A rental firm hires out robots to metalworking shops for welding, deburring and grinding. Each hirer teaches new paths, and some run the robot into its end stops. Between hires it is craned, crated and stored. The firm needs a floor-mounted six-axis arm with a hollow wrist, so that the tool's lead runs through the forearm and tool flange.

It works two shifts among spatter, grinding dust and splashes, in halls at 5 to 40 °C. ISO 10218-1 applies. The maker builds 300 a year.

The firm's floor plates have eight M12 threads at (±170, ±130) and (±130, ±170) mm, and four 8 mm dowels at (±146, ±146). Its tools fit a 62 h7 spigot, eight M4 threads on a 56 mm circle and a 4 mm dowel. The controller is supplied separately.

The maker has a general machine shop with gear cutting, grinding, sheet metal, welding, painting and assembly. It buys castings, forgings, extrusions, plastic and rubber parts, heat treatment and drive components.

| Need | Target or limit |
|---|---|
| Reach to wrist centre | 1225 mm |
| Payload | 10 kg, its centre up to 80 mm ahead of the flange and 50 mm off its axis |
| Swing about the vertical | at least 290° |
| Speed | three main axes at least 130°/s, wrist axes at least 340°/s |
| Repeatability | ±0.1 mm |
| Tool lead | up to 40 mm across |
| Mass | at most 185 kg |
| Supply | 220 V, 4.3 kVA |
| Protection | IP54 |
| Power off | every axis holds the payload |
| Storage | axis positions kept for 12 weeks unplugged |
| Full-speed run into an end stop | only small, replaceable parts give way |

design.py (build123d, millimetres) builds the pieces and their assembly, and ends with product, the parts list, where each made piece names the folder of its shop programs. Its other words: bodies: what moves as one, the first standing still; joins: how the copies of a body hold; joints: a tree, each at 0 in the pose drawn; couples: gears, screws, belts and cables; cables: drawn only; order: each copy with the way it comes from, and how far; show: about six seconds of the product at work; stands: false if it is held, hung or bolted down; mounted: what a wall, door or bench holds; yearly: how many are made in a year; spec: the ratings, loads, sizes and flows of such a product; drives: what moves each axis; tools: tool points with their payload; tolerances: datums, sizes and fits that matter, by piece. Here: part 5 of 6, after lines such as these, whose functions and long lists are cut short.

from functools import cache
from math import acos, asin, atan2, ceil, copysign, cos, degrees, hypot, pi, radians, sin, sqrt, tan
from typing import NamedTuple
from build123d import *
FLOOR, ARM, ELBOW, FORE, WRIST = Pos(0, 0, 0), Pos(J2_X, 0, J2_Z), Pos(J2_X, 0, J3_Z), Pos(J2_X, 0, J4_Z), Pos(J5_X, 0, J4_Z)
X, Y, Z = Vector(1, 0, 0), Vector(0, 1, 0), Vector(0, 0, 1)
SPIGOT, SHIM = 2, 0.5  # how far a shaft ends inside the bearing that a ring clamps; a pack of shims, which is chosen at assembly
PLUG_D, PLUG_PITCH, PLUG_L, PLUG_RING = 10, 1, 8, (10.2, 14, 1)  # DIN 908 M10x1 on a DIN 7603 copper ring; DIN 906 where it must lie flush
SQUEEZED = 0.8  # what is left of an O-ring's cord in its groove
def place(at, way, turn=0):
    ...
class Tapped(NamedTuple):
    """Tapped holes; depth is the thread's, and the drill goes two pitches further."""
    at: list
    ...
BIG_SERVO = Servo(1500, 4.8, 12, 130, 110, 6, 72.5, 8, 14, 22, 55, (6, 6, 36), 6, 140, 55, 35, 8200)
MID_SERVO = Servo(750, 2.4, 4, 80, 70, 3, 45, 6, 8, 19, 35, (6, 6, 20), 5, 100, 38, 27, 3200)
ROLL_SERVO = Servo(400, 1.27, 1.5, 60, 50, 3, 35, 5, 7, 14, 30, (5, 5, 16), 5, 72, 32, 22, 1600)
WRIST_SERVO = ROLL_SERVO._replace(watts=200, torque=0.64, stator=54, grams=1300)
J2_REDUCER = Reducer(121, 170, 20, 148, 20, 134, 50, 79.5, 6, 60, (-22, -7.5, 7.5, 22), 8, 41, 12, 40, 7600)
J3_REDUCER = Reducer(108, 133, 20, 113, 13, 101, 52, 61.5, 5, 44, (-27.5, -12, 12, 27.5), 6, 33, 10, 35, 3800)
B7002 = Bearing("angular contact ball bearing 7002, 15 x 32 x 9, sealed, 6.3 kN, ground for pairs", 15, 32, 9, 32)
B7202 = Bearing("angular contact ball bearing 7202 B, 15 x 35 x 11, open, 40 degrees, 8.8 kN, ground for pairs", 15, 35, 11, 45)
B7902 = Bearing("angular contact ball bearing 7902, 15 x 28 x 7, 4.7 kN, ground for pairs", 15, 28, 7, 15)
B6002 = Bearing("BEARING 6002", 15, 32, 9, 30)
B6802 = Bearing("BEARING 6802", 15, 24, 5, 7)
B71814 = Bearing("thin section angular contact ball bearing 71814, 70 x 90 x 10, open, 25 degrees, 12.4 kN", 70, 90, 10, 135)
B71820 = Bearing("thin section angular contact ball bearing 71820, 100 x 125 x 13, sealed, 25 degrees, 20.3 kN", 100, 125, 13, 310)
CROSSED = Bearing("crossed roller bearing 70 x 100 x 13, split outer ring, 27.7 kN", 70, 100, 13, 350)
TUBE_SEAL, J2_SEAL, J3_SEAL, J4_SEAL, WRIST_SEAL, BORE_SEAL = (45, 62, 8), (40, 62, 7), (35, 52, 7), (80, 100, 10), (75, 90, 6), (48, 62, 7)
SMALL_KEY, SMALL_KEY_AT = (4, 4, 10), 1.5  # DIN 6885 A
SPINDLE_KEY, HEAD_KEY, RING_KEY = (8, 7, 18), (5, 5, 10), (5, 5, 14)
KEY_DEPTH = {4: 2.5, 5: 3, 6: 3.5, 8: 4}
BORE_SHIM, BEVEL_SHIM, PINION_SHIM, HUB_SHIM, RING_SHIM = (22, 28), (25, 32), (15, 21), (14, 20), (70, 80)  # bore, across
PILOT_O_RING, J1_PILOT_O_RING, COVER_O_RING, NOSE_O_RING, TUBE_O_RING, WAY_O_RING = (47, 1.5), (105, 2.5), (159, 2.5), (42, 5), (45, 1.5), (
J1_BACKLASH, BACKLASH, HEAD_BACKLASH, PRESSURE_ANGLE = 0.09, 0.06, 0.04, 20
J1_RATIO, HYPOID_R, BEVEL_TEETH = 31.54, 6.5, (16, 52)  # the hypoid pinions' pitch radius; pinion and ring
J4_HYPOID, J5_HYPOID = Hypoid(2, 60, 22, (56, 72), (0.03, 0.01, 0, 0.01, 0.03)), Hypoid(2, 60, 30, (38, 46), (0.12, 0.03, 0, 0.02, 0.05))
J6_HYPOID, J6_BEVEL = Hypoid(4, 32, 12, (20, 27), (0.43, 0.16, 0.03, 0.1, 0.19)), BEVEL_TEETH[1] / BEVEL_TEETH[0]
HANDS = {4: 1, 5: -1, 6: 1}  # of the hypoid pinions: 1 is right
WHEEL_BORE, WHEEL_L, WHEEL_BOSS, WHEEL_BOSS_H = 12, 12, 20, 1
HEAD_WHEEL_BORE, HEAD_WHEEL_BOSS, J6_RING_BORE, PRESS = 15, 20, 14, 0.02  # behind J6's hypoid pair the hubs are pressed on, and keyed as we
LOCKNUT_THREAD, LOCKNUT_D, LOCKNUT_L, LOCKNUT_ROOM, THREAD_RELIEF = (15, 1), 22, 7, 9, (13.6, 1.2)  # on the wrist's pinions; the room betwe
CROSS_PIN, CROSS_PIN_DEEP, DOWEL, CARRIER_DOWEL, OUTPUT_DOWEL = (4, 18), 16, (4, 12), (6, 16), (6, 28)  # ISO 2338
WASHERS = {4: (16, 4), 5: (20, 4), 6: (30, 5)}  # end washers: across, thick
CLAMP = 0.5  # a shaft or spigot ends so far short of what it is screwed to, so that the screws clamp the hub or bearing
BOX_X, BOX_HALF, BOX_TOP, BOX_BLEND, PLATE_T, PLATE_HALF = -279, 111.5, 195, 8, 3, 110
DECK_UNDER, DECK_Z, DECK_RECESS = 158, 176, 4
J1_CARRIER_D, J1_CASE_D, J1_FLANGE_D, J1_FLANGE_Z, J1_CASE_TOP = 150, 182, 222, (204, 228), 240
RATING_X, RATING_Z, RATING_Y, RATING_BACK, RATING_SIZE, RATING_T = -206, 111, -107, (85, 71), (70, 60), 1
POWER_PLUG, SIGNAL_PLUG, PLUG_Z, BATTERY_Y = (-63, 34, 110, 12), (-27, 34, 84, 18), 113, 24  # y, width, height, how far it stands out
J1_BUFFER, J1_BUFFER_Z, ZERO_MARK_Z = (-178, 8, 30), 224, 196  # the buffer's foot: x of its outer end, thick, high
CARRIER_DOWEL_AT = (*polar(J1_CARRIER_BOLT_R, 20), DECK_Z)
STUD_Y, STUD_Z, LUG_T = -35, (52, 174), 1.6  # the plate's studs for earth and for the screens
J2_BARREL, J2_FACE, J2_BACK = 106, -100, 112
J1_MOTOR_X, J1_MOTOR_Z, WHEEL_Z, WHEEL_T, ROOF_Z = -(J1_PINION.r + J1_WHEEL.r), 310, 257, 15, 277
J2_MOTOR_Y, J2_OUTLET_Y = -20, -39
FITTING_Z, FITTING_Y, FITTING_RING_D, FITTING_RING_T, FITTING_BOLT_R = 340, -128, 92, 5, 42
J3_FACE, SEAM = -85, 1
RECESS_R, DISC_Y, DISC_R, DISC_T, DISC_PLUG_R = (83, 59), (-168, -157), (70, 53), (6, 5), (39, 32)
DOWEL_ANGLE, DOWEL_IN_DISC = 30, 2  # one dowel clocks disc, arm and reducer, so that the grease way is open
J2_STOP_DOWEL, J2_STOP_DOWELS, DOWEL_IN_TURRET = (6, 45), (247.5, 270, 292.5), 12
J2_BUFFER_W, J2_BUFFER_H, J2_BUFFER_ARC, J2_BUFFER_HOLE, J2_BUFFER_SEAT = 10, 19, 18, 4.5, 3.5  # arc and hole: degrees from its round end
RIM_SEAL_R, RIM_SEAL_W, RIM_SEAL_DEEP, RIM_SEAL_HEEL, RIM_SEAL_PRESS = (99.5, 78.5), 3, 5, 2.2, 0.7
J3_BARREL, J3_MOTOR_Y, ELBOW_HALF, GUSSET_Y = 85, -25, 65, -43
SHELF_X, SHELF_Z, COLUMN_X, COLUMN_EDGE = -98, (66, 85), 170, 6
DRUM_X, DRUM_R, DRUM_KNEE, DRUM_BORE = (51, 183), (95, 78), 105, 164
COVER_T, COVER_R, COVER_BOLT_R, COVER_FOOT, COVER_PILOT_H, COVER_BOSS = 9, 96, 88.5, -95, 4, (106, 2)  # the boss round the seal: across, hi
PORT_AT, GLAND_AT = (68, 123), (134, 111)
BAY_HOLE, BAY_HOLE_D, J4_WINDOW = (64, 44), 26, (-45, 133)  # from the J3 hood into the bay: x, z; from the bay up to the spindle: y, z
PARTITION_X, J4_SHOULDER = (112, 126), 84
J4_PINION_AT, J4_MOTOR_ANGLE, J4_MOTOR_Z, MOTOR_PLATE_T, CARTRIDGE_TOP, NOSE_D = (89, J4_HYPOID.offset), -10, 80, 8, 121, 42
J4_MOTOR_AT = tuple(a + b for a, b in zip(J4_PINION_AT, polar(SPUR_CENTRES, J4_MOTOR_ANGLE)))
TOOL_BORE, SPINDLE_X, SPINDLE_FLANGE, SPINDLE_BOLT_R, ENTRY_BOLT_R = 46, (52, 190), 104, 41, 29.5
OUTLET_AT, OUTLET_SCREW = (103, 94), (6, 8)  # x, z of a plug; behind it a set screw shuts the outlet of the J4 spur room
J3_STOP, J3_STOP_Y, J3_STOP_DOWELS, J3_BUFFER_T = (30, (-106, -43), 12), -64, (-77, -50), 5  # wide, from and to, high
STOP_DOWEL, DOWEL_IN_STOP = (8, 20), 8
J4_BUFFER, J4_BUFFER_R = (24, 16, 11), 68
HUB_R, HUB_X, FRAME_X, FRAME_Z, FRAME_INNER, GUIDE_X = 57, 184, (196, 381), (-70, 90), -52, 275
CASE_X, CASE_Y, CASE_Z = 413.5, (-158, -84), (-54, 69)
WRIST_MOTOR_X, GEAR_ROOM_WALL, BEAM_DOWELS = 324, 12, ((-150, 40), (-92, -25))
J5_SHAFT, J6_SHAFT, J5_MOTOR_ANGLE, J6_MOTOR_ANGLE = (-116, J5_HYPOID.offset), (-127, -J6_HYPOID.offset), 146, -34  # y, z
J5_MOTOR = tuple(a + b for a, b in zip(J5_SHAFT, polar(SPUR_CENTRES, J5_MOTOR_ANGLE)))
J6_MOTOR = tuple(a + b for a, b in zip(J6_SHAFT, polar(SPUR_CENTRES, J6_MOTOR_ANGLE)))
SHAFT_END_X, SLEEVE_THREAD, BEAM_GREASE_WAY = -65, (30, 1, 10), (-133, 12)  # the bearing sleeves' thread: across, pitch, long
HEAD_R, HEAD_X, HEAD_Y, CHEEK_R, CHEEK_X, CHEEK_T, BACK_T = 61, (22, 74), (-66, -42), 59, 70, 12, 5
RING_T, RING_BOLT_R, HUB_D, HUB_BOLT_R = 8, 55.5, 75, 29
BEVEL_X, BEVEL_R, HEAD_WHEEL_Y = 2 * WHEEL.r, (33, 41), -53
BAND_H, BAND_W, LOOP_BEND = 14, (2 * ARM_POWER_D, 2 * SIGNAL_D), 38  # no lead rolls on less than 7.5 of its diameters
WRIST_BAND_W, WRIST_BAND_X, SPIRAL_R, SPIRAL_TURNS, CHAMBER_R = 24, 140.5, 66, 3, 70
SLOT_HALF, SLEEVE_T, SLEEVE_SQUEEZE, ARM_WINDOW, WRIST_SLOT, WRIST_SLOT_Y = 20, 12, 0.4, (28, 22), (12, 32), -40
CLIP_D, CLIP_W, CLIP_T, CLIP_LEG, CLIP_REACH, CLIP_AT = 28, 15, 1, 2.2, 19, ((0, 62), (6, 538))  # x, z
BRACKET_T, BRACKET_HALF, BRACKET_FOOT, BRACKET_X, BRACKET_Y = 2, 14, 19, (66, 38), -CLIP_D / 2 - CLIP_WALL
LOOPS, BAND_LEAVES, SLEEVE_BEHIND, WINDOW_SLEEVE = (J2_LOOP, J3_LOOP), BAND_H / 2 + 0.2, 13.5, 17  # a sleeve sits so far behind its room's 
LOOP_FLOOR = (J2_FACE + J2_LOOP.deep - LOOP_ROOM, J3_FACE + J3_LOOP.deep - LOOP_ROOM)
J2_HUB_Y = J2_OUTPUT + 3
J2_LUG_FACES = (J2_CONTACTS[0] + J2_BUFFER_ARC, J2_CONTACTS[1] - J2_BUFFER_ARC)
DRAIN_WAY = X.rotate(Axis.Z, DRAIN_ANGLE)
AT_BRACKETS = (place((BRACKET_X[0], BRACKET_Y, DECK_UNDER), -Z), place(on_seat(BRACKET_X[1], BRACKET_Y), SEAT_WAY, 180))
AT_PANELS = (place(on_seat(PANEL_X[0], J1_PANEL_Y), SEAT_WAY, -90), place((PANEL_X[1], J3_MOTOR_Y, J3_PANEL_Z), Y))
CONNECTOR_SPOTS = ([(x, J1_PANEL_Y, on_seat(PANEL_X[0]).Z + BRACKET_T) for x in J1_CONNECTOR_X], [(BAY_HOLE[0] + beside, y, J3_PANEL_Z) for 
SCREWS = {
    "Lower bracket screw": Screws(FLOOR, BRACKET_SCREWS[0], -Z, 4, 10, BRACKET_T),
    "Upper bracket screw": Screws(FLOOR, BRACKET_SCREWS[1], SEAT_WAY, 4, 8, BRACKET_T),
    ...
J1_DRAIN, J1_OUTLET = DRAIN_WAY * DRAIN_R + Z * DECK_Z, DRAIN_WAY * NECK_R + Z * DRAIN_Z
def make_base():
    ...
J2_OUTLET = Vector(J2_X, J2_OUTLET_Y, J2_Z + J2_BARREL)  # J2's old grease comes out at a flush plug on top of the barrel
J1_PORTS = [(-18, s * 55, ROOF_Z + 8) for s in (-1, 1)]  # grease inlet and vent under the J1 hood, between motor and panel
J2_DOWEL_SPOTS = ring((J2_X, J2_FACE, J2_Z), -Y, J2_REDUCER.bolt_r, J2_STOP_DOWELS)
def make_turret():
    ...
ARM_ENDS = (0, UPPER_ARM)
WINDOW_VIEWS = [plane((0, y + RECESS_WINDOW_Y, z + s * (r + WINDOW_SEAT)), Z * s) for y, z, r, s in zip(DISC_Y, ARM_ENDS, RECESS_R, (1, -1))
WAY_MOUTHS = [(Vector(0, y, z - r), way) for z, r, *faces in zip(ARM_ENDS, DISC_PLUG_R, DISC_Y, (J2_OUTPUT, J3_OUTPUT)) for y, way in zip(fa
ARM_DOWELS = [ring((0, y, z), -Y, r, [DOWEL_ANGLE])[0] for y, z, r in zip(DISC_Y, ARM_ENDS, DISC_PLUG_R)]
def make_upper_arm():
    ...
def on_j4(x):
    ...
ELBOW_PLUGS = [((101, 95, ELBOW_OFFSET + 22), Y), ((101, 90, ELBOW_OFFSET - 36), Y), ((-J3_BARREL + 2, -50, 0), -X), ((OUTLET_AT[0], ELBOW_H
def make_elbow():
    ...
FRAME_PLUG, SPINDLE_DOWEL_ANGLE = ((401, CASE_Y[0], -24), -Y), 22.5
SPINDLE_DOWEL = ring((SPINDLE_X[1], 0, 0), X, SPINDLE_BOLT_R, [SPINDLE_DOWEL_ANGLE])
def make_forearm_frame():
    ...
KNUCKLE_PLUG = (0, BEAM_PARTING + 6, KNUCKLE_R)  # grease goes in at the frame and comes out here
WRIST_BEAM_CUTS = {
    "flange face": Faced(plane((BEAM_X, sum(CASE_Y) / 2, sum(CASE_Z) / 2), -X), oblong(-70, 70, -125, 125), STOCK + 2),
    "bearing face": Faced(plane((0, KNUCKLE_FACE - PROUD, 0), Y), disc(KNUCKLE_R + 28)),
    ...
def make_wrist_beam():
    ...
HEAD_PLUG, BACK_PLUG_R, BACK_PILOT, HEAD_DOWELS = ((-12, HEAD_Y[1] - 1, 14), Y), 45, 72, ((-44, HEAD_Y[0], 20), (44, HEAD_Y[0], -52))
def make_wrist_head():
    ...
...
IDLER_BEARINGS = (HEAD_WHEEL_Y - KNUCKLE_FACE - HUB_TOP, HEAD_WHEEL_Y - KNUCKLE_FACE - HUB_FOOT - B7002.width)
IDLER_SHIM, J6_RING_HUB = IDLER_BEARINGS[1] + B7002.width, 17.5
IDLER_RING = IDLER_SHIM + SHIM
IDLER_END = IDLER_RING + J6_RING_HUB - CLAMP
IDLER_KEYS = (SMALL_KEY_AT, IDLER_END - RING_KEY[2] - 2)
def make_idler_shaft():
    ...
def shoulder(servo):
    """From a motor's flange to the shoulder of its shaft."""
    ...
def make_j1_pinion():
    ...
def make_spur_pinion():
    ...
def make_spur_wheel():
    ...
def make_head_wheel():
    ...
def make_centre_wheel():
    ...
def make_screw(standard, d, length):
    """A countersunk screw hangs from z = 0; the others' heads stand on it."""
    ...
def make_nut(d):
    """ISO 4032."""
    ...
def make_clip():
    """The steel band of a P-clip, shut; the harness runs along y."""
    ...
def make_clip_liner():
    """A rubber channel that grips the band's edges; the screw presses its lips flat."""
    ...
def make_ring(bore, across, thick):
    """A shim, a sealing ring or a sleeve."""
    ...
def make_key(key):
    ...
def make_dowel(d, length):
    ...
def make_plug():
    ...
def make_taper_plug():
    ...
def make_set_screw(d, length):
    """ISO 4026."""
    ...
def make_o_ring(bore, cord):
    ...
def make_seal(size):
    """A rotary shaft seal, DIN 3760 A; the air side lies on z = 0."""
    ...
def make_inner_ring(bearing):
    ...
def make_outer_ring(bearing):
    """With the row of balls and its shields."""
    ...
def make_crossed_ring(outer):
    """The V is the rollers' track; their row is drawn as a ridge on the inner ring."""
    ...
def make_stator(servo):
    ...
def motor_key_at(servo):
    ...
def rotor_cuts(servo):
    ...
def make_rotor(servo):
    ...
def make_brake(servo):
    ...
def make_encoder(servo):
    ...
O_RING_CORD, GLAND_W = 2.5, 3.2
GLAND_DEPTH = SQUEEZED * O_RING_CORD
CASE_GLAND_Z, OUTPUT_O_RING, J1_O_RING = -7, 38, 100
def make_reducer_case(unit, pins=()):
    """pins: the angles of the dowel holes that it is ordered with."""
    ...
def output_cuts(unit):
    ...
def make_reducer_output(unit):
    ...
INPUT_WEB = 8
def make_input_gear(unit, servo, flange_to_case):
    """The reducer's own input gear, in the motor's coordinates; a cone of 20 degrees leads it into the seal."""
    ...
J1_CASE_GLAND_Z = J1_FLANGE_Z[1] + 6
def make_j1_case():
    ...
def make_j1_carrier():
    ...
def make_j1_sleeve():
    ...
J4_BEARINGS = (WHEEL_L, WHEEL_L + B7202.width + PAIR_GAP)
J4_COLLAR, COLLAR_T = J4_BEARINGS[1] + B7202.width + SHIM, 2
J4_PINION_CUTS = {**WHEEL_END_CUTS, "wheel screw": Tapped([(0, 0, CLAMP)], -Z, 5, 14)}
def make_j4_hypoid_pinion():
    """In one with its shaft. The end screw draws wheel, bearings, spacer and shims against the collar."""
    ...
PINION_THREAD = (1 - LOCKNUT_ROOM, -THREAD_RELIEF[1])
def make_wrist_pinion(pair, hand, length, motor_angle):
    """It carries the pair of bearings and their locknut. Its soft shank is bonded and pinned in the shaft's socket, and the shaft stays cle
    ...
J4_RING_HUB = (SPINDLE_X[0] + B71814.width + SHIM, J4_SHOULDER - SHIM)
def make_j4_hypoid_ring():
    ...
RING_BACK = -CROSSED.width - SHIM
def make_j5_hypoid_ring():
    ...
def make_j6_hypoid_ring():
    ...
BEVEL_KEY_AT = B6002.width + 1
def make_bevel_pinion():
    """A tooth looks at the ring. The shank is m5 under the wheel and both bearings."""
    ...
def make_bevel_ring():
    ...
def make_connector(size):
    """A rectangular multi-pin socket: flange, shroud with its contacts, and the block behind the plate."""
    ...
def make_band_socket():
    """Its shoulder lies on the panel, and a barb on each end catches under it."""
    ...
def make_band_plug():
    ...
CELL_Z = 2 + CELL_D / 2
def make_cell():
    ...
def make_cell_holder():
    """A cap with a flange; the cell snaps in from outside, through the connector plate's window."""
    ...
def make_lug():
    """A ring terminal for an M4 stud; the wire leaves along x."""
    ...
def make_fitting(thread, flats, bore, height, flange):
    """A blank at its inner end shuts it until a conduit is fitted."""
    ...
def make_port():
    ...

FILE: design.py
# ================================================================ the drives' places
AT_MOTOR = {1: place((J1_MOTOR_X, 0, J1_MOTOR_Z), -Z), 2: ARM * place((0, J2_MOTOR_Y, 0), -Y, -90), 3: ELBOW * place((0, J3_MOTOR_Y, 0), -Y),
            4: ELBOW * place((*J4_MOTOR_AT, J4_MOTOR_Z), Z, -90), 5: FORE * place((WRIST_MOTOR_X, *J5_MOTOR), X), 6: FORE * place((WRIST_MOTOR_X, *J6_MOTOR), X, 180)}
SERVO = {1: BIG_SERVO, 2: BIG_SERVO, 3: MID_SERVO, 4: ROLL_SERVO, 5: WRIST_SERVO, 6: WRIST_SERVO}
# A pinion's tooth looks at its wheel, and a wheel's gap at its pinion.
AT_ROTOR = {**AT_MOTOR, 4: ELBOW * place((*J4_MOTOR_AT, J4_MOTOR_Z), Z, J4_MOTOR_ANGLE + 180), 5: FORE * place((WRIST_MOTOR_X, *J5_MOTOR), X, J5_MOTOR_ANGLE + 180), 6: FORE * place((WRIST_MOTOR_X, *J6_MOTOR), X, J6_MOTOR_ANGLE + 180)}
AT_SHAFT = {4: ELBOW * place((*J4_PINION_AT, J4_WHEEL_Z), Z, J4_MOTOR_ANGLE + 180), 5: WRIST * place((WRIST_WHEEL_X, *J5_SHAFT), X, J5_MOTOR_ANGLE + 180), 6: WRIST * place((WRIST_WHEEL_X, *J6_SHAFT), X, J6_MOTOR_ANGLE + 180)}
AT_IDLER, AT_BEVEL = WRIST * place((0, HEAD_WHEEL_Y, 0), -Y), WRIST * place((BEVEL_X, BEVEL_START, 0), Y)
AT_J2_REDUCER, AT_J3_REDUCER = ARM * place((0, J2_FACE, 0), -Y), ELBOW * place((0, J3_FACE, 0), -Y)
OVER = Rot(180, 0, 0)


def up(z):
    return Pos(0, 0, z)


def on_shaft(d, key, start):
    return Pos(d / 2 - KEY_DEPTH[key[0]], 0, start + key[2] / 2) * Rot(0, 90, 0)


def squeezed(at, o_ring):
    """An O-ring that lies on a face."""
    return at * up(SQUEEZED * o_ring[1] / 2) * make_o_ring(*o_ring)


def motor_key(axis):
    servo = SERVO[axis]
    return AT_ROTOR[axis] * on_shaft(servo.shaft, servo.key, motor_key_at(servo)) * make_key(servo.key)


def motor_end(axis):
    return AT_ROTOR[axis] * up(SERVO[axis].reach + CLAMP)


AT_WHEEL_END = [*(AT_SHAFT[axis] * OVER for axis in (5, 6)), AT_IDLER * OVER, AT_IDLER * up(IDLER_END + CLAMP)]
AT_7202, AT_7002 = [AT_SHAFT[4] * up(z) for z in J4_BEARINGS], [AT_IDLER * up(z) for z in IDLER_BEARINGS]
AT_7902, AT_6802 = [AT_SHAFT[axis] * up(WRIST_PAIR + k * B7902.width) for axis in (5, 6) for k in (0, 1)], [AT_SHAFT[axis] * up(WRIST_TAIL) for axis in (5, 6)]
AT_RING_SHIMS = [*(FORE * AT_SPINDLE * up(x) for x in (J4_RING_HUB[0] - SHIM, J4_RING_HUB[1])), *(WRIST * at * up(RING_BACK) for at in (AT_J5, AT_J6))]
AT_DOWELS = [*(WRIST * place(p, Y) for p in HEAD_DOWELS), *(FORE * place((CASE_X, *p), X) for p in BEAM_DOWELS), *(ELBOW * place(p, -Z) for p in CARTRIDGE_DOWELS), FORE * place(*SPINDLE_DOWEL, X)]
AT_6002 = [AT_BEVEL * up(B6002.width + WHEEL_L), AT_BEVEL]
AT_CROSSED = [WRIST * at * up(-CROSSED.width) for at in (AT_J5, AT_J6)]
AT_PLUGS = [*(ARM * at * Pos(0, -r, t) for at, r, t in zip(AT_DISC, DISC_PLUG_R, DISC_T)), *(ELBOW * place(p, way) for p, way in ELBOW_PLUGS), FORE * place(*FRAME_PLUG), WRIST * place(*HEAD_PLUG), WRIST * AT_BACK_COVER * Pos(BACK_PLUG_R, 0, BACK_T)]
AT_TAPER_PLUGS = [*(place(p, Z) for p in J1_PORTS), place(J2_OUTLET, Z) * up(-1), WRIST * place(KNUCKLE_PLUG, Z) * up(-0.5), place(J1_OUTLET, DRAIN_WAY) * up(-0.5)]
AT_LOOPS = (AT_J2_REDUCER, AT_J3_REDUCER)
AT_LOOP_SLEEVES = [at * up(-loop.deep - SLEEVE_BEHIND - SLEEVE_T) for at, loop in zip(AT_LOOPS, LOOPS)]
AT_ARM_SLEEVES = [ARM * place((0, y + BAND_H / 2 + 0.5, z + s * (loop.r + WINDOW_SLEEVE)), Z * s) for loop, y, z, s in zip(LOOPS, LOOP_FLOOR, ARM_ENDS, (1, -1))]
AT_WRIST_SLEEVES = [ELBOW * place((WRIST_BAND_X, *J4_WINDOW), Z, 90), FORE * place((SPINDLE_NECK[2] + 2, WRIST_SLOT_Y, 0), X)]
AT_J3_STOP = ELBOW * up(SHELF_Z[1] + 1)
AT_J2_BUFFERS = [ARM * place((0, J2_HUB_Y, 0), Y, -J2_LUG_FACES[0]), ARM * place((0, J2_HUB_Y + J2_BUFFER_H, 0), -Y, J2_LUG_FACES[1])]
AT_RIM_SEALS = [ARM * place((0, y - SEAM - RIM_SEAL_DEEP, z), Y) for y, z in zip((J2_FACE, J3_FACE), ARM_ENDS)]
AT_CONNECTORS = [[frame * Pos(spots[k]) for frame, spots in zip((FLOOR, ELBOW), CONNECTOR_SPOTS)] for k in (0, 1)]  # of the power band and of the signal band
AT_LUGS = [*(place((BOX_X, STUD_Y, z), X, 180) for z in STUD_Z), place(SCREWS["Base earth screw"].at[0], -Z, 180), ARM * place(SCREWS["Arm earth screw"].at[0], Y, 180)]
AT_HOLDER = place((BOX_X, BATTERY_Y, PLUG_Z), X)
TURRET_FITTING, ELBOW_FITTING = (40, 48, 30, 24, 67), (32, 37, 22, 22, 36)  # thread, across flats, bore, height, sealing flange

if __name__ == "__main__":
    stator, rotor, brake, encoder = ({servo: make(servo) for servo in set(SERVO.values())} for make in (make_stator, make_rotor, make_brake, make_encoder))
    spur_pinion, spur_wheel, wrist_shaft, bearing_ring, j1_buffer, j4_buffer, plug = make_spur_pinion(), make_spur_wheel(), make_wrist_shaft(), make_bearing_ring(), make_j1_buffer(), make_j4_buffer(), make_plug()
    wheel_washer, pinion_washer, spacer, head_wheel, bearing_sleeve = make_wheel_washer(), make_pinion_washer(), make_bearing_spacer(), make_head_wheel(), make_bearing_sleeve()
    arm_sleeve, spindle_sleeve = make_arm_cable_sleeve(), make_spindle_cable_sleeve()
    window_plug, j2_buffer, locknut, band_socket, band_plug = make_window_plug(), make_j2_buffer(), make_pinion_locknut(), make_band_socket(), make_band_plug()
    assembly = Compound(children=[
        FLOOR * make_base(),  # Base-1
        AT_FLOOR_COVER * make_floor_cover(),  # Floor cover-1
        AT_PLATE * make_connector_plate(),  # Connector plate-1
        AT_PLATE * Pos(POWER_PLUG[0], 0, PLATE_T) * make_connector(POWER_PLUG),  # Power connector-1
        AT_PLATE * Pos(SIGNAL_PLUG[0], 0, PLATE_T) * make_connector(SIGNAL_PLUG),  # Encoder connector-1
        AT_HOLDER * make_cell_holder(),  # Cell holder-1
        AT_HOLDER * place((0, 0, CELL_Z), Y) * make_cell(),  # Encoder battery-1
        AT_CELL_COVER * make_cell_cover(),  # Cell cover-1
        *[at * make_lug() for at in AT_LUGS],  # Ring terminal
        *[at * up(LUG_T) * make_nut(4) for at in AT_LUGS[:2]],  # Stud nut
        AT_RATING * make_rating_back(),  # Rating plate back-1
        AT_RATING * up(RATING_T) * make_rating_plate(),  # Rating plate-1
        *[place((0, 0, J1_BUFFER_Z - s * J1_BUFFER[2] / 2), Z * s) * j1_buffer for s in (1, -1)],  # J1 buffer
        AT_TUBE * make_cable_tube(),  # Cable tube-1
        squeezed(AT_TUBE, TUBE_O_RING),  # Tube O-ring-1
        FLOOR * make_j1_carrier(),  # J1 reducer carrier-1
        Pos(CARRIER_DOWEL_AT) * up(-CARRIER_DOWEL[1] / 2) * make_dowel(*CARRIER_DOWEL),  # Carrier dowel-1
        FLOOR * make_j1_case(),  # J1 reducer case-1
        FLOOR * make_j1_sleeve(),  # J1 reducer input-1
        up(DECK_Z + GLAND_DEPTH / 2) * make_o_ring(J1_O_RING, O_RING_CORD),  # J1 carrier O-ring-1
        up(J1_CASE_GLAND_Z) * make_o_ring(J1_CASE_D - 4.5, O_RING_CORD),  # J1 case O-ring-1
        AT_CENTRE_WHEEL * make_centre_wheel(),  # J1 centre wheel-1
        up(ROOF_Z + TUBE_SEAL[2]) * OVER * make_seal(TUBE_SEAL),  # Tube seal-1
        FLOOR * make_turret(),  # Turret-1
        *[AT_MOTOR[axis] * stator[BIG_SERVO] for axis in (1, 2)],  # Main servo stator
        *[AT_ROTOR[axis] * rotor[BIG_SERVO] for axis in (1, 2)],  # Main servo rotor
        *[AT_MOTOR[axis] * brake[BIG_SERVO] for axis in (1, 2)],  # Main servo brake
        *[AT_MOTOR[axis] * encoder[BIG_SERVO] for axis in (1, 2)],  # Main servo encoder
        *[motor_key(axis) for axis in (1, 2)],  # Main servo key
        AT_ROTOR[1] * up(shoulder(BIG_SERVO)) * make_j1_pinion(),  # J1 pinion-1
        motor_end(1) * make_j1_pinion_washer(),  # J1 pinion washer-1
        motor_end(1) * up(WASHERS[6][1]) * make_screw("ISO10642", 6, 16),  # J1 pinion screw-1
        squeezed(AT_MOTOR[1] * up(BIG_SERVO.pilot_h), J1_PILOT_O_RING),  # J1 motor O-ring-1
        FLOOR * make_j1_hood(),  # J1 hood-1
        AT_FITTING_RING * make_fitting_ring(),  # Fitting ring-1
        AT_FITTING_RING * up(FITTING_RING_T + 4) * make_fitting(*TURRET_FITTING),  # Turret fitting-1
        AT_J2_REDUCER * make_reducer_case(J2_REDUCER, J2_STOP_DOWELS),  # J2 reducer case-1
        AT_J2_REDUCER * make_reducer_output(J2_REDUCER),  # J2 reducer output-1
        AT_ROTOR[2] * make_input_gear(J2_REDUCER, BIG_SERVO, J2_MOTOR_Y - J2_FACE),  # J2 reducer input-1
        motor_end(2) * up(INPUT_WEB) * make_screw("ISO4762", 6, 20),  # J2 input screw-1
        AT_J2_REDUCER * up(CASE_GLAND_Z) * make_o_ring(J2_REDUCER.case - 4.5, O_RING_CORD),  # J2 case O-ring-1
        AT_MOTOR[2] * up(BIG_SERVO.pilot_h + 2) * make_seal(J2_SEAL),  # J2 input seal-1
        ARM * make_j2_hood(),  # J2 hood-1
        ARM * make_upper_arm(),  # Upper arm-1
        ARM * AT_DISC[0] * make_j2_bolt_disc(),  # J2 bolt disc-1
        ARM * AT_DISC[1] * make_j3_bolt_disc(),  # J3 bolt disc-1
        *[ARM * place(p, Y) * up(-DOWEL_IN_DISC) * make_dowel(*OUTPUT_DOWEL) for p in ARM_DOWELS],  # Output dowel
        *[at * up(unit.face - GLAND_DEPTH / 2) * make_o_ring(OUTPUT_O_RING, O_RING_CORD) for at, unit in ((AT_J2_REDUCER, J2_REDUCER), (AT_J3_REDUCER, J3_REDUCER))],  # Output O-ring
        *[squeezed(ARM * place(p, -way), WAY_O_RING) for p, way in WAY_MOUTHS],  # Grease way O-ring
        AT_J2_REDUCER * up(J2_REDUCER.flange_t) * make_j2_stop(),  # J2 stop-1
        *[place(p, -Y) * up(-DOWEL_IN_TURRET) * make_dowel(*J2_STOP_DOWEL) for p in J2_DOWEL_SPOTS],  # J2 stop dowel
        *[at * j2_buffer for at in AT_J2_BUFFERS],  # J2 buffer
        AT_RIM_SEALS[0] * make_j2_rim_seal(),  # J2 rim seal-1
        AT_RIM_SEALS[1] * make_j3_rim_seal(),  # J3 rim seal-1
        *[ARM * Location(view) * window_plug for view in WINDOW_VIEWS],  # Window plug
        AT_LOOP_SLEEVES[0] * make_j2_cable_sleeve(),  # J2 cable sleeve-1
        AT_LOOP_SLEEVES[1] * make_j3_cable_sleeve(),  # J3 cable sleeve-1
        *[at * arm_sleeve for at in AT_ARM_SLEEVES],  # Arm cable sleeve
        AT_BRACKETS[0] * make_lower_bracket(),  # Lower bracket-1
        AT_BRACKETS[1] * make_upper_bracket(),  # Upper bracket-1
        AT_PANELS[0] * make_j1_panel(),  # J1 panel-1
        ELBOW * AT_PANELS[1] * make_j3_panel(),  # J3 panel-1
        *[at * band_socket for at in AT_CONNECTORS[0]],  # Power band socket
        *[at * band_plug for at in AT_CONNECTORS[0]],  # Power band plug
        *[at * band_socket for at in AT_CONNECTORS[1]],  # Signal band socket
        *[at * band_plug for at in AT_CONNECTORS[1]],  # Signal band plug
        *[place((x, BRACKET_Y, z), Y) * make_clip() for x, z in CLIP_AT],  # Harness clip
        *[place((x, BRACKET_Y, z), Y) * make_clip_liner() for x, z in CLIP_AT],  # Harness clip liner
        *[place(p, Y, 30) * make_nut(6) for p in SCREWS["Clip screw"].at],  # Clip nut
        AT_J3_REDUCER * make_reducer_case(J3_REDUCER),  # J3 reducer case-1
        AT_J3_REDUCER * make_reducer_output(J3_REDUCER),  # J3 reducer output-1
        AT_ROTOR[3] * make_input_gear(J3_REDUCER, MID_SERVO, J3_MOTOR_Y - J3_FACE),  # J3 reducer input-1
        motor_end(3) * up(INPUT_WEB) * make_screw("ISO4762", 5, 20),  # J3 input screw-1
        AT_J3_REDUCER * up(CASE_GLAND_Z) * make_o_ring(J3_REDUCER.case - 4.5, O_RING_CORD),  # J3 case O-ring-1
        AT_MOTOR[3] * up(MID_SERVO.pilot_h + 3) * make_seal(J3_SEAL),  # J3 input seal-1
        AT_MOTOR[3] * stator[MID_SERVO],  # J3 servo stator-1
        AT_ROTOR[3] * rotor[MID_SERVO],  # J3 servo rotor-1
        AT_MOTOR[3] * brake[MID_SERVO],  # J3 servo brake-1
        AT_MOTOR[3] * encoder[MID_SERVO],  # J3 servo encoder-1
        motor_key(3),  # J3 servo key-1
        ELBOW * make_elbow(),  # Elbow-1
        ELBOW * make_j3_hood(),  # J3 hood-1
        ELBOW * make_j4_hood(),  # J4 hood-1
        ELBOW * AT_RECESS_COVER * make_recess_cover(),  # Recess cover-1
        AT_J3_STOP * make_j3_stop(),  # J3 stop-1
        AT_J3_STOP * make_j3_buffer(),  # J3 buffer-1
        *[AT_J3_STOP * Pos(0, y, DOWEL_IN_STOP - STOP_DOWEL[1]) * make_dowel(*STOP_DOWEL) for y in J3_STOP_DOWELS],  # Stop dowel
        ELBOW * place((PORT_AT[0], -ELBOW_HALF, PORT_AT[1]), -Y) * make_port(),  # Elbow port-1
        ELBOW * place((GLAND_AT[0], -ELBOW_HALF, GLAND_AT[1]), -Y) * make_fitting(*ELBOW_FITTING),  # Elbow fitting-1
        AT_MOTOR[4] * stator[ROLL_SERVO],  # J4 servo stator-1
        AT_ROTOR[4] * rotor[ROLL_SERVO],  # J4 servo rotor-1
        AT_MOTOR[4] * brake[ROLL_SERVO],  # J4 servo brake-1
        AT_MOTOR[4] * encoder[ROLL_SERVO],  # J4 servo encoder-1
        ELBOW * make_motor_plate(),  # J4 motor plate-1
        ELBOW * make_cartridge(),  # J4 cartridge-1
        ELBOW * place(OUTLET, Y) * up(-2) * make_set_screw(*OUTLET_SCREW),  # Outlet screw-1
        squeezed(ELBOW * Pos(*J4_PINION_AT, CARTRIDGE_TOP), NOSE_O_RING),  # Cartridge O-ring-1
        AT_SHAFT[4] * make_j4_hypoid_pinion(),  # J4 hypoid pinion-1
        AT_SHAFT[4] * up(J4_COLLAR - SHIM) * make_ring(*PINION_SHIM, SHIM),  # J4 pinion shim-1
        FORE * AT_SPINDLE * make_j4_hypoid_ring(),  # J4 hypoid ring-1
        FORE * AT_SPINDLE * make_spindle(),  # J4 spindle-1
        *[at * spindle_sleeve for at in AT_WRIST_SLEEVES],  # Spindle cable sleeve
        FORE * AT_SPINDLE * on_shaft(B71814.d, SPINDLE_KEY, SPINDLE_KEY_AT) * make_key(SPINDLE_KEY),  # Spindle key-1
        FORE * AT_SPINDLE * up(DRUM_X[1] - B71820.width) * make_inner_ring(B71820),  # J4 front bearing inner-1
        FORE * AT_SPINDLE * up(DRUM_X[1] - B71820.width) * make_outer_ring(B71820),  # J4 front bearing outer-1
        FORE * AT_SPINDLE * up(SPINDLE_X[0]) * make_inner_ring(B71814),  # J4 rear bearing inner-1
        FORE * AT_SPINDLE * up(SPINDLE_X[0]) * make_outer_ring(B71814),  # J4 rear bearing outer-1
        *[FORE * AT_SPINDLE * at * make_seal(J4_SEAL) for at in (up(PARTITION_X[0] + J4_SEAL[2]) * OVER, up(SPINDLE_X[0] - J4_SEAL[2]))],  # J4 seal
        ELBOW * AT_REAR_COVER * make_rear_cover(),  # J4 rear cover-1
        squeezed(ELBOW * place(on_j4(DRUM_X[0] + COVER_PILOT_H), X), COVER_O_RING),  # Rear cover O-ring-1
        FORE * AT_ENTRY_RING * make_entry_ring(),  # Entry ring-1
        *[at * j4_buffer for at in (FORE * place((DRUM_X[1], 0, -J4_BUFFER_R), X), FORE * place((FRAME_X[0], 0, J4_BUFFER_R), -X))],  # J4 buffer
        FORE * make_forearm_frame(),  # Forearm frame-1
        FORE * make_forearm_hood(),  # Forearm hood-1
        *[AT_MOTOR[axis] * stator[WRIST_SERVO] for axis in (5, 6)],  # Wrist servo stator
        *[AT_ROTOR[axis] * rotor[WRIST_SERVO] for axis in (5, 6)],  # Wrist servo rotor
        *[AT_MOTOR[axis] * brake[WRIST_SERVO] for axis in (5, 6)],  # Wrist servo brake
        *[AT_MOTOR[axis] * encoder[WRIST_SERVO] for axis in (5, 6)],  # Wrist servo encoder
        *[motor_key(axis) for axis in (4, 5, 6)],  # Small servo key
        *[AT_ROTOR[axis] * up(shoulder(ROLL_SERVO)) * spur_pinion for axis in (4, 5, 6)],  # Spur pinion
        *[at * pinion_washer for at in (*map(motor_end, (4, 5, 6)), AT_SHAFT[4] * OVER)],  # Pinion washer
        AT_SHAFT[4] * OVER * up(WASHERS[5][1]) * make_screw("ISO10642", 5, 16),  # J4 shaft screw-1
        *[motor_end(axis) * up(WASHERS[5][1]) * make_screw("ISO10642", 5, 12) for axis in (4, 5, 6)],  # Pinion screw
        *[squeezed(AT_MOTOR[axis] * up(SERVO[axis].pilot_h), PILOT_O_RING) for axis in (4, 5, 6)],  # Small motor O-ring
        *[at * spur_wheel for at in AT_SHAFT.values()],  # Spur wheel
        *[at * on_shaft(WHEEL_BORE, SMALL_KEY, SMALL_KEY_AT) * make_key(SMALL_KEY) for at in AT_SHAFT.values()],  # Wheel key
        *[at * head_wheel for at in (AT_IDLER, AT_BEVEL * up(B6002.width))],  # Head wheel
        *[at * on_shaft(HEAD_WHEEL_BORE, HEAD_KEY, z) * make_key(HEAD_KEY) for at, z in ((AT_IDLER, IDLER_KEYS[0]), (AT_BEVEL, BEVEL_KEY_AT))],  # Head wheel key
        AT_IDLER * on_shaft(J6_RING_BORE, RING_KEY, IDLER_KEYS[1]) * make_key(RING_KEY),  # J6 ring key-1
        *[at * wheel_washer for at in AT_WHEEL_END],  # Wheel washer
        *[at * up(WASHERS[4][1]) * make_screw("ISO10642", 4, 10) for at in AT_WHEEL_END],  # Wheel screw
        *[at * make_inner_ring(B7002) for at in AT_7002],  # Paired bearing inner
        *[at * make_outer_ring(B7002) for at in AT_7002],  # Paired bearing outer
        *[at * make_inner_ring(B7202) for at in AT_7202],  # J4 pinion bearing inner
        *[at * make_outer_ring(B7202) for at in AT_7202],  # J4 pinion bearing outer
        *[at * spacer for at in (AT_7202[0] * up(B7202.width), AT_7002[0] * up(B7002.width))],  # Bearing spacer
        *[at * make_inner_ring(B6802) for at in AT_6802],  # Tail bearing inner
        *[at * make_outer_ring(B6802) for at in AT_6802],  # Tail bearing outer
        *[at * make_inner_ring(B7902) for at in AT_7902],  # Shaft bearing inner
        *[at * make_outer_ring(B7902) for at in AT_7902],  # Shaft bearing outer
        *[at * up(B7902.width) * make_ring(*BORE_SHIM, SHIM) for at in AT_7902[1::2]],  # Bearing shim
        AT_BEVEL * up(-SHIM) * make_ring(*BEVEL_SHIM, SHIM),  # Bevel shim-1
        *[at * make_ring(*RING_SHIM, SHIM) for at in AT_RING_SHIMS],  # Ring gear shim
        *[AT_SHAFT[axis] * bearing_sleeve for axis in (5, 6)],  # Bearing sleeve
        *[AT_SHAFT[axis] * wrist_shaft for axis in (5, 6)],  # Wrist shaft
        *[AT_SHAFT[axis] * up(WRIST_PAIR - LOCKNUT_L) * locknut for axis in (5, 6)],  # Pinion locknut

        AT_SHAFT[5] * up(WRIST_PAIR) * make_wrist_pinion(J5_HYPOID, HANDS[5], 19, J5_MOTOR_ANGLE),  # J5 hypoid pinion-1
        AT_SHAFT[6] * up(WRIST_PAIR) * make_wrist_pinion(J6_HYPOID, HANDS[6], 15, J6_MOTOR_ANGLE),  # J6 hypoid pinion-1
        *[AT_SHAFT[axis] * place((-CROSS_PIN[1] / 2, 0, WRIST_SHAFT_END - CROSS_PIN_DEEP), X) * make_dowel(*CROSS_PIN) for axis in (5, 6)],  # Cross pin
        WRIST * make_wrist_beam(),  # Wrist beam-1
        WRIST * AT_SIDE_COVER * make_side_cover(),  # Side cover-1
        *[at * make_crossed_ring(False) for at in AT_CROSSED],  # Crossed roller inner
        *[at * make_crossed_ring(True) for at in AT_CROSSED],  # Crossed roller outer
        *[WRIST * at * bearing_ring for at in (AT_J5, AT_J6)],  # Bearing ring
        *[WRIST * at * up(RING_T) * OVER * make_seal(WRIST_SEAL) for at in (AT_J5, AT_J6)],  # Wrist seal
        WRIST * AT_J5 * make_j5_hub(),  # J5 hub-1
        WRIST * AT_J5 * make_j5_hypoid_ring(),  # J5 hypoid ring-1
        AT_IDLER * make_idler_shaft(),  # Idler shaft-1
        AT_IDLER * up(IDLER_SHIM) * make_ring(*HUB_SHIM, SHIM),  # J6 ring shim-1
        AT_IDLER * up(IDLER_RING) * make_j6_hypoid_ring(),  # J6 hypoid ring-1
        WRIST * make_cheek(),  # Cheek-1
        WRIST * make_wrist_head(),  # Wrist head-1
        *[at * up(-DOWEL[1] / 2) * make_dowel(*DOWEL) for at in AT_DOWELS],  # Dowel
        AT_BEVEL * make_bevel_pinion(),  # J6 bevel pinion-1
        *[at * make_inner_ring(B6002) for at in AT_6002],  # Bevel bearing inner
        *[at * make_outer_ring(B6002) for at in AT_6002],  # Bevel bearing outer
        WRIST * AT_J6 * make_bevel_ring(),  # J6 bevel ring-1
        WRIST * AT_J6 * make_bore_sleeve(),  # Bore sleeve-1
        WRIST * AT_BACK_COVER * up(BORE_SEAL[2] - BACK_PILOT_H) * OVER * make_seal(BORE_SEAL),  # Bore seal-1
        WRIST * AT_J6 * make_tool_flange(),  # Tool flange-1
        WRIST * AT_BACK_COVER * make_back_cover(),  # Back cover-1
        *[at * up(PLUG_RING[2]) * plug for at in AT_PLUGS],  # Grease plug
        *[at * make_ring(*PLUG_RING) for at in AT_PLUGS],  # Plug sealing ring
        *[at * make_taper_plug() for at in AT_TAPER_PLUGS],  # Taper plug
        *SCREWS["Plate screw"].copies(),  # Plate screw
        *SCREWS["Connector screw"].copies(),  # Connector screw
        *SCREWS["Stud screw"].copies(),  # Stud screw
        *SCREWS["Base earth screw"].copies(),  # Base earth screw
        *SCREWS["Holder screw"].copies(),  # Holder screw
        *SCREWS["Cell cover screw"].copies(),  # Cell cover screw
        *SCREWS["Floor cover screw"].copies(),  # Floor cover screw
        *SCREWS["Rating screw"].copies(),  # Rating screw
        *SCREWS["Left buffer screw"].copies(),  # Left buffer screw
        *SCREWS["Right buffer screw"].copies(),  # Right buffer screw
        *SCREWS["J1 carrier screw"].copies(),  # J1 carrier screw
        *SCREWS["Tube screw"].copies(),  # Tube screw
        *SCREWS["J1 case screw"].copies(),  # J1 case screw
        *SCREWS["Centre wheel screw"].copies(),  # Centre wheel screw
        *SCREWS["J1 motor screw"].copies(),  # J1 motor screw
        *SCREWS["Fitting ring screw"].copies(),  # Fitting ring screw
        *SCREWS["J1 hood rear screw"].copies(),  # J1 hood rear screw
        *SCREWS["J1 hood top screw"].copies(),  # J1 hood top screw
        *SCREWS["J2 motor screw"].copies(),  # J2 motor screw
        *SCREWS["J2 hood screw"].copies(),  # J2 hood screw
        *SCREWS["J2 case screw"].copies(),  # J2 case screw
        *SCREWS["J2 stop screw"].copies(),  # J2 stop screw
        *SCREWS["Lower bracket screw"].copies(),  # Lower bracket screw
        *SCREWS["Upper bracket screw"].copies(),  # Upper bracket screw
        *SCREWS["J1 panel screw"].copies(),  # J1 panel screw
        *SCREWS["J3 panel screw"].copies(),  # J3 panel screw
        *SCREWS["Clip screw"].copies(),  # Clip screw
        *SCREWS["Arm earth screw"].copies(),  # Arm earth screw
        *SCREWS["J2 buffer screw"].copies(),  # J2 buffer screw
        *SCREWS["J2 small screw"].copies(),  # J2 small screw
        *SCREWS["J2 large screw"].copies(),  # J2 large screw
        *SCREWS["J3 small screw"].copies(),  # J3 small screw
        *SCREWS["J3 large screw"].copies(),  # J3 large screw
        *SCREWS["J3 case screw"].copies(),  # J3 case screw
        *SCREWS["J3 motor screw"].copies(),  # J3 motor screw
        *SCREWS["J3 hood screw"].copies(),  # J3 hood screw
        *SCREWS["J3 stop screw"].copies(),  # J3 stop screw
        *SCREWS["J4 hood screw"].copies(),  # J4 hood screw
        *SCREWS["Recess cover screw"].copies(),  # Recess cover screw
        *SCREWS["J4 motor screw"].copies(),  # J4 motor screw
        *SCREWS["Cartridge screw"].copies(),  # Cartridge screw
        *SCREWS["Motor plate screw"].copies(),  # Motor plate screw
        *SCREWS["Rear cover screw"].copies(),  # Rear cover screw
        *SCREWS["Port screw"].copies(),  # Port screw
        *SCREWS["Elbow buffer screw"].copies(),  # Elbow buffer screw
        *SCREWS["Frame buffer screw"].copies(),  # Frame buffer screw
        *SCREWS["Entry ring screw"].copies(),  # Entry ring screw
        *SCREWS["Frame screw"].copies(),  # Frame screw
        *SCREWS["J5 motor screw"].copies(),  # J5 motor screw
        *SCREWS["J6 motor screw"].copies(),  # J6 motor screw
        *SCREWS["Forearm hood screw"].copies(),  # Forearm hood screw
        *SCREWS["Lower tab screw"].copies(),  # Lower tab screw
        *SCREWS["Upper tab screw"].copies(),  # Upper tab screw
        *SCREWS["Beam screw"].copies(),  # Beam screw
        *SCREWS["Side cover screw"].copies(),  # Side cover screw
        *SCREWS["J5 ring screw"].copies(),  # J5 ring screw
        *SCREWS["J5 gear screw"].copies(),  # J5 gear screw
        *SCREWS["Cheek screw"].copies(),  # Cheek screw
        *SCREWS["Head screw"].copies(),  # Head screw
        *SCREWS["Cheek corner screw"].copies(),  # Cheek corner screw
        *SCREWS["J6 ring screw"].copies(),  # J6 ring screw
        *SCREWS["Bevel ring screw"].copies(),  # Bevel ring screw
        *SCREWS["Back cover screw"].copies(),  # Back cover screw
    ])


# ================================================================ product
RED, BLACK, ANODISED = "#e2161c paint", "#1c1c1e paint", "black anodised"
# The foundry hardens the A356 castings to T6 before they are machined; their process sheets leave that out
ALU, CAST_ALU, STEEL, GEAR_STEEL, SHAFT_STEEL = "aluminium 6061-T6", "aluminium A356", "mild steel S235", "case-hardening steel 16MnCr5", "alloy steel 42CrMo4"


def made(name, material, finish):
    return {name: {"folder": name.lower().replace(" ", "_"), "material": material, "finish": finish}}


def threads_of(cuts):
    return [{**t, "from": list(Vector(t["from"])), "to": list(t["to"])} for cut in cuts.values() if isinstance(cut, Tapped) for t in cut.threads()]


def bought(name, grams, material="steel", finish="bright steel", threads=None):
    return {"bought": name, "material": material, "finish": finish, "grams": round(grams, 1), **({"threads": threads} if threads else {})}


def male(d, pitch, length):
    return [{"male": True, "d": d, "pitch": pitch, "from": [0, 0, 0], "to": [0, 0, -length]}]


def servo_pieces(prefix, servo):
    name = f"AC servo motor {servo.watts} W 220 V {servo.torque} Nm, 3000 rpm rated, 5000 at most, {servo.side} mm flange, IP65 with shaft seal, 24 V brake of {servo.holds} Nm, 17-bit multi-turn absolute encoder"
    return {f"{prefix} stator": bought(name, servo.grams * 0.55, finish="black paint"), f"{prefix} rotor": bought(name, servo.grams * 0.25, threads=threads_of(rotor_cuts(servo))),
            f"{prefix} brake": bought(name, servo.grams * 0.16, finish="dark grey paint"), f"{prefix} encoder": bought(name, servo.grams * 0.04, "PBT-GF30", "black plastic")}


def reducer_pieces(prefix, unit, rating):
    name = f"three-crank cycloidal reducer {unit.ratio}:1, {rating} Nm, under 1 arcmin, with main bearings, output seal and input gear"
    return {f"{prefix} case": bought(name, unit.grams * 0.34), f"{prefix} output": bought(name, unit.grams * 0.62, threads=threads_of(output_cuts(unit))), f"{prefix} input": bought(name, unit.grams * 0.04)}


def gear_set(prefix, kind, grams, threads=None):
    name = f"lapped {kind}, {PRESSURE_ANGLE} degrees, 16MnCr5 case-hardened to 60 HRC"
    return {f"{prefix} pinion": bought(name, grams[0], threads=threads), f"{prefix} ring": bought(name, grams[1])}


def hypoid_set(axis, pair, grams, threads):
    kind = f"high-ratio hypoid gear set {pair.starts}:{pair.teeth}, normal module {pair.module:.2f}, offset {pair.offset}, {'right' if HANDS[axis] > 0 else 'left'}-hand pinion of {degrees(pair.lead_angle):.1f} degrees lead"
    return gear_set(f"J{axis} hypoid", kind, grams, threads)


def bearing_pieces(prefix, bearing):
    return {f"{prefix} {part}": {"bought": bearing.name} if bearing.name.startswith("BEARING") else bought(bearing.name, bearing.grams * share) for part, share in (("inner", 0.43), ("outer", 0.57))}


def seal_piece(size):
    return bought("rotary shaft seal {} x {} x {}, type A, nbr".format(*size), 0.0016 * (size[1] ** 2 - size[0] ** 2) * size[2], "rubber NBR", "black rubber")


def key_piece(key):
    return bought("parallel key DIN6885 A {} x {} x {}, steel C45".format(*key), 0.0074 * key[0] * key[1] * key[2])


def shim_piece(size, kind="steel, DIN 988"):
    return bought("shim ring {} x {} x {}, {}".format(*size, SHIM, kind), 0.0062 * (size[1] ** 2 - size[0] ** 2) * SHIM)


def band_connector(prefix, rating, finish):
    name = f"latching connector pair, panel socket and cable plug, 32 poles, screened, {rating}"
    return {f"{prefix} band socket": bought(name, 6, "PBT-GF30", finish), f"{prefix} band plug": bought(name, 4, "PBT-GF30", finish)}


def locknut_thread(is_male, start, end):
    return [{"male": is_male, "d": LOCKNUT_THREAD[0], "pitch": LOCKNUT_THREAD[1], "from": [0, 0, start], "to": [0, 0, end]}]


PINION_THREADS = locknut_thread(True, *PINION_THREAD)
J1_REDUCER_NAME = f"hollow cycloidal reducer {J1_RATIO}:1, 490 Nm, under 1 arcmin, with main bearings, output seal and input sleeve"
CLIP_NAME = f"P-clip {CLIP_D} mm, band {CLIP_W} wide, rubber-lined steel, M6"
PIECES = {
    **made("Base", "ductile iron", BLACK), **made("Turret", "ductile iron", RED), **made("Upper arm", CAST_ALU, RED), **made("Elbow", CAST_ALU, RED),
    **made("Forearm frame", CAST_ALU, RED), **made("Wrist beam", CAST_ALU, RED), **made("Wrist head", CAST_ALU, BLACK),
    **{k: v for name in ("J1 hood", "J2 hood", "J3 hood", "J4 hood", "Forearm hood") for k, v in made(name, "ABS", "black plastic").items()},
    **made("Connector plate", STEEL, BLACK), **made("Floor cover", ALU, ANODISED), **made("Rating plate back", ALU, RED), **made("Rating plate", ALU, ANODISED),
    **made("J2 bolt disc", STEEL, "blackened steel"), **made("J3 bolt disc", STEEL, "blackened steel"), **made("Side cover", ALU, ANODISED),
    **made("J4 rear cover", ALU, ANODISED), **made("J4 motor plate", ALU, "aluminium"), **made("J4 cartridge", ALU, "aluminium"), **made("Cheek", ALU, ANODISED),
    **made("J1 buffer", "aluminium 1050-H14", "aluminium"), **made("J3 stop", "steel C45", "#c8741c paint"), **made("J4 buffer", "TPU", "#c8741c plastic"),
    **made("Cable tube", "steel C45", "blackened steel"), **made("Fitting ring", ALU, ANODISED), **made("J4 spindle", SHAFT_STEEL, "blackened steel"), **made("Entry ring", "steel C45", "blackened steel"),
    **made("Bearing ring", ALU, ANODISED), **made("J5 hub", SHAFT_STEEL, "blackened steel"), **made("Tool flange", SHAFT_STEEL, "blackened steel"), **made("Back cover", ALU, ANODISED),
    **made("Wrist shaft", SHAFT_STEEL, "bright steel"), **made("Idler shaft", SHAFT_STEEL, "bright steel"), **made("Bearing spacer", "steel C45", "bright steel"),
    **{k: v for name in ("J1 pinion washer", "Pinion washer", "Wheel washer") for k, v in made(name, SHAFT_STEEL, "blackened steel").items()},
    **made("J1 pinion", GEAR_STEEL, "bright steel"), **made("J1 centre wheel", GEAR_STEEL, "bright steel"), **made("Spur pinion", GEAR_STEEL, "bright steel"), **made("Spur wheel", GEAR_STEEL, "bright steel"),
    **made("Head wheel", GEAR_STEEL, "bright steel"), **made("Bore sleeve", SHAFT_STEEL, "blackened steel"), **made("Bearing sleeve", ALU, "aluminium"),
    **servo_pieces("Main servo", BIG_SERVO), **servo_pieces("J3 servo", MID_SERVO), **servo_pieces("J4 servo", ROLL_SERVO), **servo_pieces("Wrist servo", WRIST_SERVO),
    "J1 reducer carrier": bought(J1_REDUCER_NAME, 6200, threads=threads_of({"screws": SCREWS["J1 carrier screw"].tapped})), "J1 reducer case": bought(J1_REDUCER_NAME, 5400),
    "J1 reducer input": bought(J1_REDUCER_NAME, 1000, threads=threads_of({"screws": SCREWS["Centre wheel screw"].tapped})),
    **reducer_pieces("J2 reducer", J2_REDUCER, 460), **reducer_pieces("J3 reducer", J3_REDUCER, 245),
    **hypoid_set(4, J4_HYPOID, (75, 1350), threads_of(J4_PINION_CUTS)), **hypoid_set(5, J5_HYPOID, (91, 310), PINION_THREADS), **hypoid_set(6, J6_HYPOID, (95, 140), PINION_THREADS),
    **gear_set("J6 bevel", "straight bevel gear set {}:{}, outer module {:.2f}".format(*BEVEL_TEETH, 2 * BEVEL_R[1] / BEVEL_TEETH[1]), (75, 230)),
    **bearing_pieces("J4 pinion bearing", B7202), **bearing_pieces("Tail bearing", B6802),
    **bearing_pieces("Paired bearing", B7002), **bearing_pieces("Shaft bearing", B7902), **bearing_pieces("Bevel bearing", B6002), **bearing_pieces("J4 front bearing", B71820), **bearing_pieces("J4 rear bearing", B71814), **bearing_pieces("Crossed roller", CROSSED),
    "Tube seal": seal_piece(TUBE_SEAL), "J2 input seal": seal_piece(J2_SEAL), "J3 input seal": seal_piece(J3_SEAL), "J4 seal": seal_piece(J4_SEAL), "Wrist seal": seal_piece(WRIST_SEAL), "Bore seal": seal_piece(BORE_SEAL),
    **{name: {"bought": f"ORING {bore}x{O_RING_CORD}"} for name, bore in (("J1 carrier O-ring", J1_O_RING), ("J1 case O-ring", J1_CASE_D - 4.5), ("J2 case O-ring", J2_REDUCER.case - 4.5), ("J3 case O-ring", J3_REDUCER.case - 4.5), ("Output O-ring", OUTPUT_O_RING))},
    **{name + " O-ring": {"bought": "ORING {}x{}".format(*size)} for name, size in (("Tube", TUBE_O_RING), ("J1 motor", J1_PILOT_O_RING), ("Small motor", PILOT_O_RING), ("Grease way", WAY_O_RING), ("Cartridge", NOSE_O_RING), ("Rear cover", COVER_O_RING))},
    "Bearing shim": shim_piece(BORE_SHIM), "Bevel shim": shim_piece(BEVEL_SHIM, "steel"), "J4 pinion shim": shim_piece(PINION_SHIM), "J6 ring shim": shim_piece(HUB_SHIM), "Ring gear shim": shim_piece(RING_SHIM, "laminated steel, to peel"),
    **{k: v for name in ("J2", "J3", "Arm", "Spindle") for k, v in made(f"{name} cable sleeve", "rubber NBR", "black rubber").items()},
    **made("Lower bracket", STEEL, "zinc steel"), **made("Upper bracket", STEEL, "zinc steel"), **made("J2 stop", "steel C45", "blackened steel"), **made("J3 buffer", "TPU", "#c8741c plastic"),
    **made("J1 panel", STEEL, "zinc steel"), **made("J3 panel", STEEL, "zinc steel"), **made("Cell cover", ALU, ANODISED), **made("Recess cover", ALU, ANODISED),
    **made("J2 buffer", "aluminium 1050-H14", "aluminium"), **made("Pinion locknut", "steel C45", "blackened steel"),
    **made("J2 rim seal", "rubber NBR", "black rubber"), **made("J3 rim seal", "rubber NBR", "black rubber"), **made("Window plug", "rubber NBR", "#e2161c rubber"),
    **band_connector("Power", "250 V 5 A, 12 A peak, key A", "#d9641e plastic"), **band_connector("Signal", "50 V 3 A, key B", "#2f7d4f plastic"),
    "Harness clip": bought(CLIP_NAME, 15.9, "zinc steel", "zinc steel"), "Harness clip liner": {**bought(CLIP_NAME, 3.8, "rubber", "black rubber"), "flexible": True}, "Clip nut": {"bought": "ISO4032 M6"},
    **{name: bought("hardened dowel pin {} m6 x {}, steel, ISO 8734".format(*size), grams, "hardened steel, 60 HRC", "ground steel") for name, size, grams in (("Stop dowel", STOP_DOWEL, 7.9), ("J2 stop dowel", J2_STOP_DOWEL, 10))},
    "Main servo key": key_piece(BIG_SERVO.key), "J3 servo key": key_piece(MID_SERVO.key), "Small servo key": key_piece(ROLL_SERVO.key), "Wheel key": key_piece(SMALL_KEY), "Spindle key": key_piece(SPINDLE_KEY),
    "Head wheel key": key_piece(HEAD_KEY), "J6 ring key": key_piece(RING_KEY), "J4 shaft screw": {"bought": "ISO10642 M5x16"},
    "J1 pinion screw": {"bought": "ISO10642 M6x16"}, "J2 input screw": {"bought": "ISO4762 M6x20"}, "J3 input screw": {"bought": "ISO4762 M5x20"}, "Pinion screw": {"bought": "ISO10642 M5x12"}, "Wheel screw": {"bought": "ISO10642 M4x10"},
    **{name: {"bought": "ISO2338 {}x{}".format(*size)} for name, size in (("Dowel", DOWEL), ("Cross pin", CROSS_PIN), ("Carrier dowel", CARRIER_DOWEL), ("Output dowel", OUTPUT_DOWEL))},
    "Outlet screw": {"bought": "ISO4026 M{}x{}".format(*OUTLET_SCREW)},
    "Grease plug": bought("screw plug DIN908 M10x1, steel, hexagon socket 5", 7, finish="zinc steel", threads=male(PLUG_D, PLUG_PITCH, PLUG_L)),
    "Plug sealing ring": bought("flat sealing ring DIN 7603 10 x 14 x 1, copper, for M10", 0.6, "copper", "copper"),
    "Taper plug": bought("taper screw plug DIN906 M10x1, steel, hexagon socket 5", 3.9, finish="blackened steel", threads=male(PLUG_D, PLUG_PITCH, PLUG_L)),
    "Ring terminal": bought("bare ring terminal 2.5 mm2, M4", 1.2, "copper, tinned", "tin"), "Stud nut": {"bought": "ISO4032 M4"},
    "Power connector": bought("rectangular panel socket, 36 poles and earth, 250 V 25 A, keyed, IP65 with flange gasket", 110, "PBT-GF30", "#7a4a9c plastic"),
    "Encoder connector": bought("rectangular panel socket, 24 poles, 50 V 5 A, keyed, IP65 with flange gasket", 70, "PBT-GF30", "#2f7d4f plastic"),
    "Encoder battery": bought("lithium cell AA 3.6 V 2.6 Ah, primary, with protection by fuse and blocking diode", 19, "steel", "#5a3d8a plastic"),
    "Cell holder": bought("splash-proof holder for one AA size, with flange gasket, contacts and leads", 16, "ABS", "black plastic"),
    "Elbow port": bought("square-flange panel socket for tool signals, 8 poles, 50 V 3 A, IP65 with flange gasket", 25, "aluminium", "#3d5c48 paint"),
    **{name: bought(f"straight conduit fitting M{size[0]}x1.5, nickel-plated brass, with sealing flange and blanking insert, IP66", size[0] * 3.5, "brass", "chrome", male(size[0], 1.5, 8)) for name, size in (("Turret fitting", TURRET_FITTING), ("Elbow fitting", ELBOW_FITTING))},
    **{name: {"bought": f"{s.standard} M{s.d}x{s.length}", "finish": "zinc steel"} for name, s in SCREWS.items()},
}

PIECES["Cell cover screw"]["finish"] = "blackened steel"
PIECES["Pinion locknut"]["threads"] = locknut_thread(False, 0, LOCKNUT_L)
PIECES["Wrist beam"]["threads"] = threads_of({"sleeves": WRIST_BEAM_CUTS["sleeve threads"]})
PIECES["Bearing sleeve"]["threads"] = [{"male": True, "d": SLEEVE_THREAD[0], "pitch": SLEEVE_THREAD[1], "from": [0, 0, SLEEVE_START], "to": [0, 0, SLEEVE_THREAD_END]}]


def nos(name, *numbers):
    return [f"{name}-{n}" for n in numbers]


def ones(*names):
    return [f"{name}-1" for name in names]


def screws(*names):
    return [f"{name}-{n + 1}" for name in names for n in range(len(SCREWS[name].at))]


def servo_case(prefix, n=1):
    return [f"{prefix} {part}-{n}" for part in ("stator", "brake", "encoder")]


def rings(prefix, n=1):
    return [f"{prefix} inner-{n}", f"{prefix} outer-{n}"]


def plugs(*numbers):
    return nos("Grease plug", *numbers) + nos("Plug sealing ring", *numbers)


def connector(band, n):
    return [f"{band} band socket-{n}", f"{band} band plug-{n}"]


BANDS = ("Power", "Signal")
SMALL_DRIVES = {4: ("J4 servo", 1), 5: ("Wrist servo", 1), 6: ("Wrist servo", 2)}


def small_rotor(axis):
    prefix, n = SMALL_DRIVES[axis]
    return [f"{prefix} rotor-{n}", *(f"{name}-{axis - 3}" for name in ("Small servo key", "Spur pinion", "Pinion washer", "Pinion screw"))]


def small_shaft(axis):
    n = axis - 4
    if n:
        carried = [*(f"{name}-{n}" for name in ("Wrist shaft", "Pinion locknut", "Cross pin", "Tail bearing inner", "Wheel washer", "Wheel screw")), *nos("Shaft bearing inner", 2 * n - 1, 2 * n)]
    else:
        carried = [*ones("J4 pinion shim", "Bearing spacer", "J4 shaft screw"), "Pinion washer-4", *nos("J4 pinion bearing inner", 1, 2)]
    return [f"J{axis} hypoid pinion-1", *carried, f"Spur wheel-{n + 1}", f"Wheel key-{n + 1}"]


BODIES = {
    "base": ["Base-1"],
    "turret": [*ones("Turret", "J1 reducer case", "J1 case O-ring", "Tube seal", "J1 hood", "Fitting ring", "Turret fitting", "J2 reducer case", "J2 case O-ring", "J2 input seal", "J2 hood", "J1 motor O-ring"),
               *servo_case("Main servo", 1), *servo_case("Main servo", 2), *nos("Taper plug", 1, 2, 3), *ones("J2 stop", "J2 cable sleeve", "Upper bracket"), "Harness clip-2", "Harness clip liner-2", "Clip screw-2", "Clip nut-2",
               *nos("J2 stop dowel", 1, 2, 3), "J1 panel-1", *connector("Power", 1), *connector("Signal", 1), *screws("J1 panel screw"),
               *screws("J1 case screw", "J1 motor screw", "Fitting ring screw", "J1 hood rear screw", "J1 hood top screw", "J2 motor screw", "J2 hood screw", "J2 case screw", "J2 stop screw", "Upper bracket screw")],
    "J1 input": [*ones("J1 reducer input", "J1 centre wheel"), *screws("Centre wheel screw")],
    "J1 rotor": ones("Main servo rotor", "Main servo key", "J1 pinion", "J1 pinion washer", "J1 pinion screw"),
    "J2 rotor": ["Main servo rotor-2", "Main servo key-2", *ones("J2 reducer input", "J2 input screw")],
    "upper arm": [*ones("Upper arm", "J2 bolt disc", "J3 bolt disc", "J2 reducer output", "J3 reducer output"), *nos("Output O-ring", 1, 2), *nos("Grease way O-ring", 1, 2, 3, 4), *plugs(1, 2),
                  *nos("Output dowel", 1, 2), *nos("Arm cable sleeve", 1, 2), "Ring terminal-4", *nos("J2 buffer", 1, 2), *ones("J2 rim seal", "J3 rim seal"), *nos("Window plug", 1, 2),
                  *screws("J2 buffer screw", "J2 small screw", "J2 large screw", "J3 small screw", "J3 large screw", "Arm earth screw")],
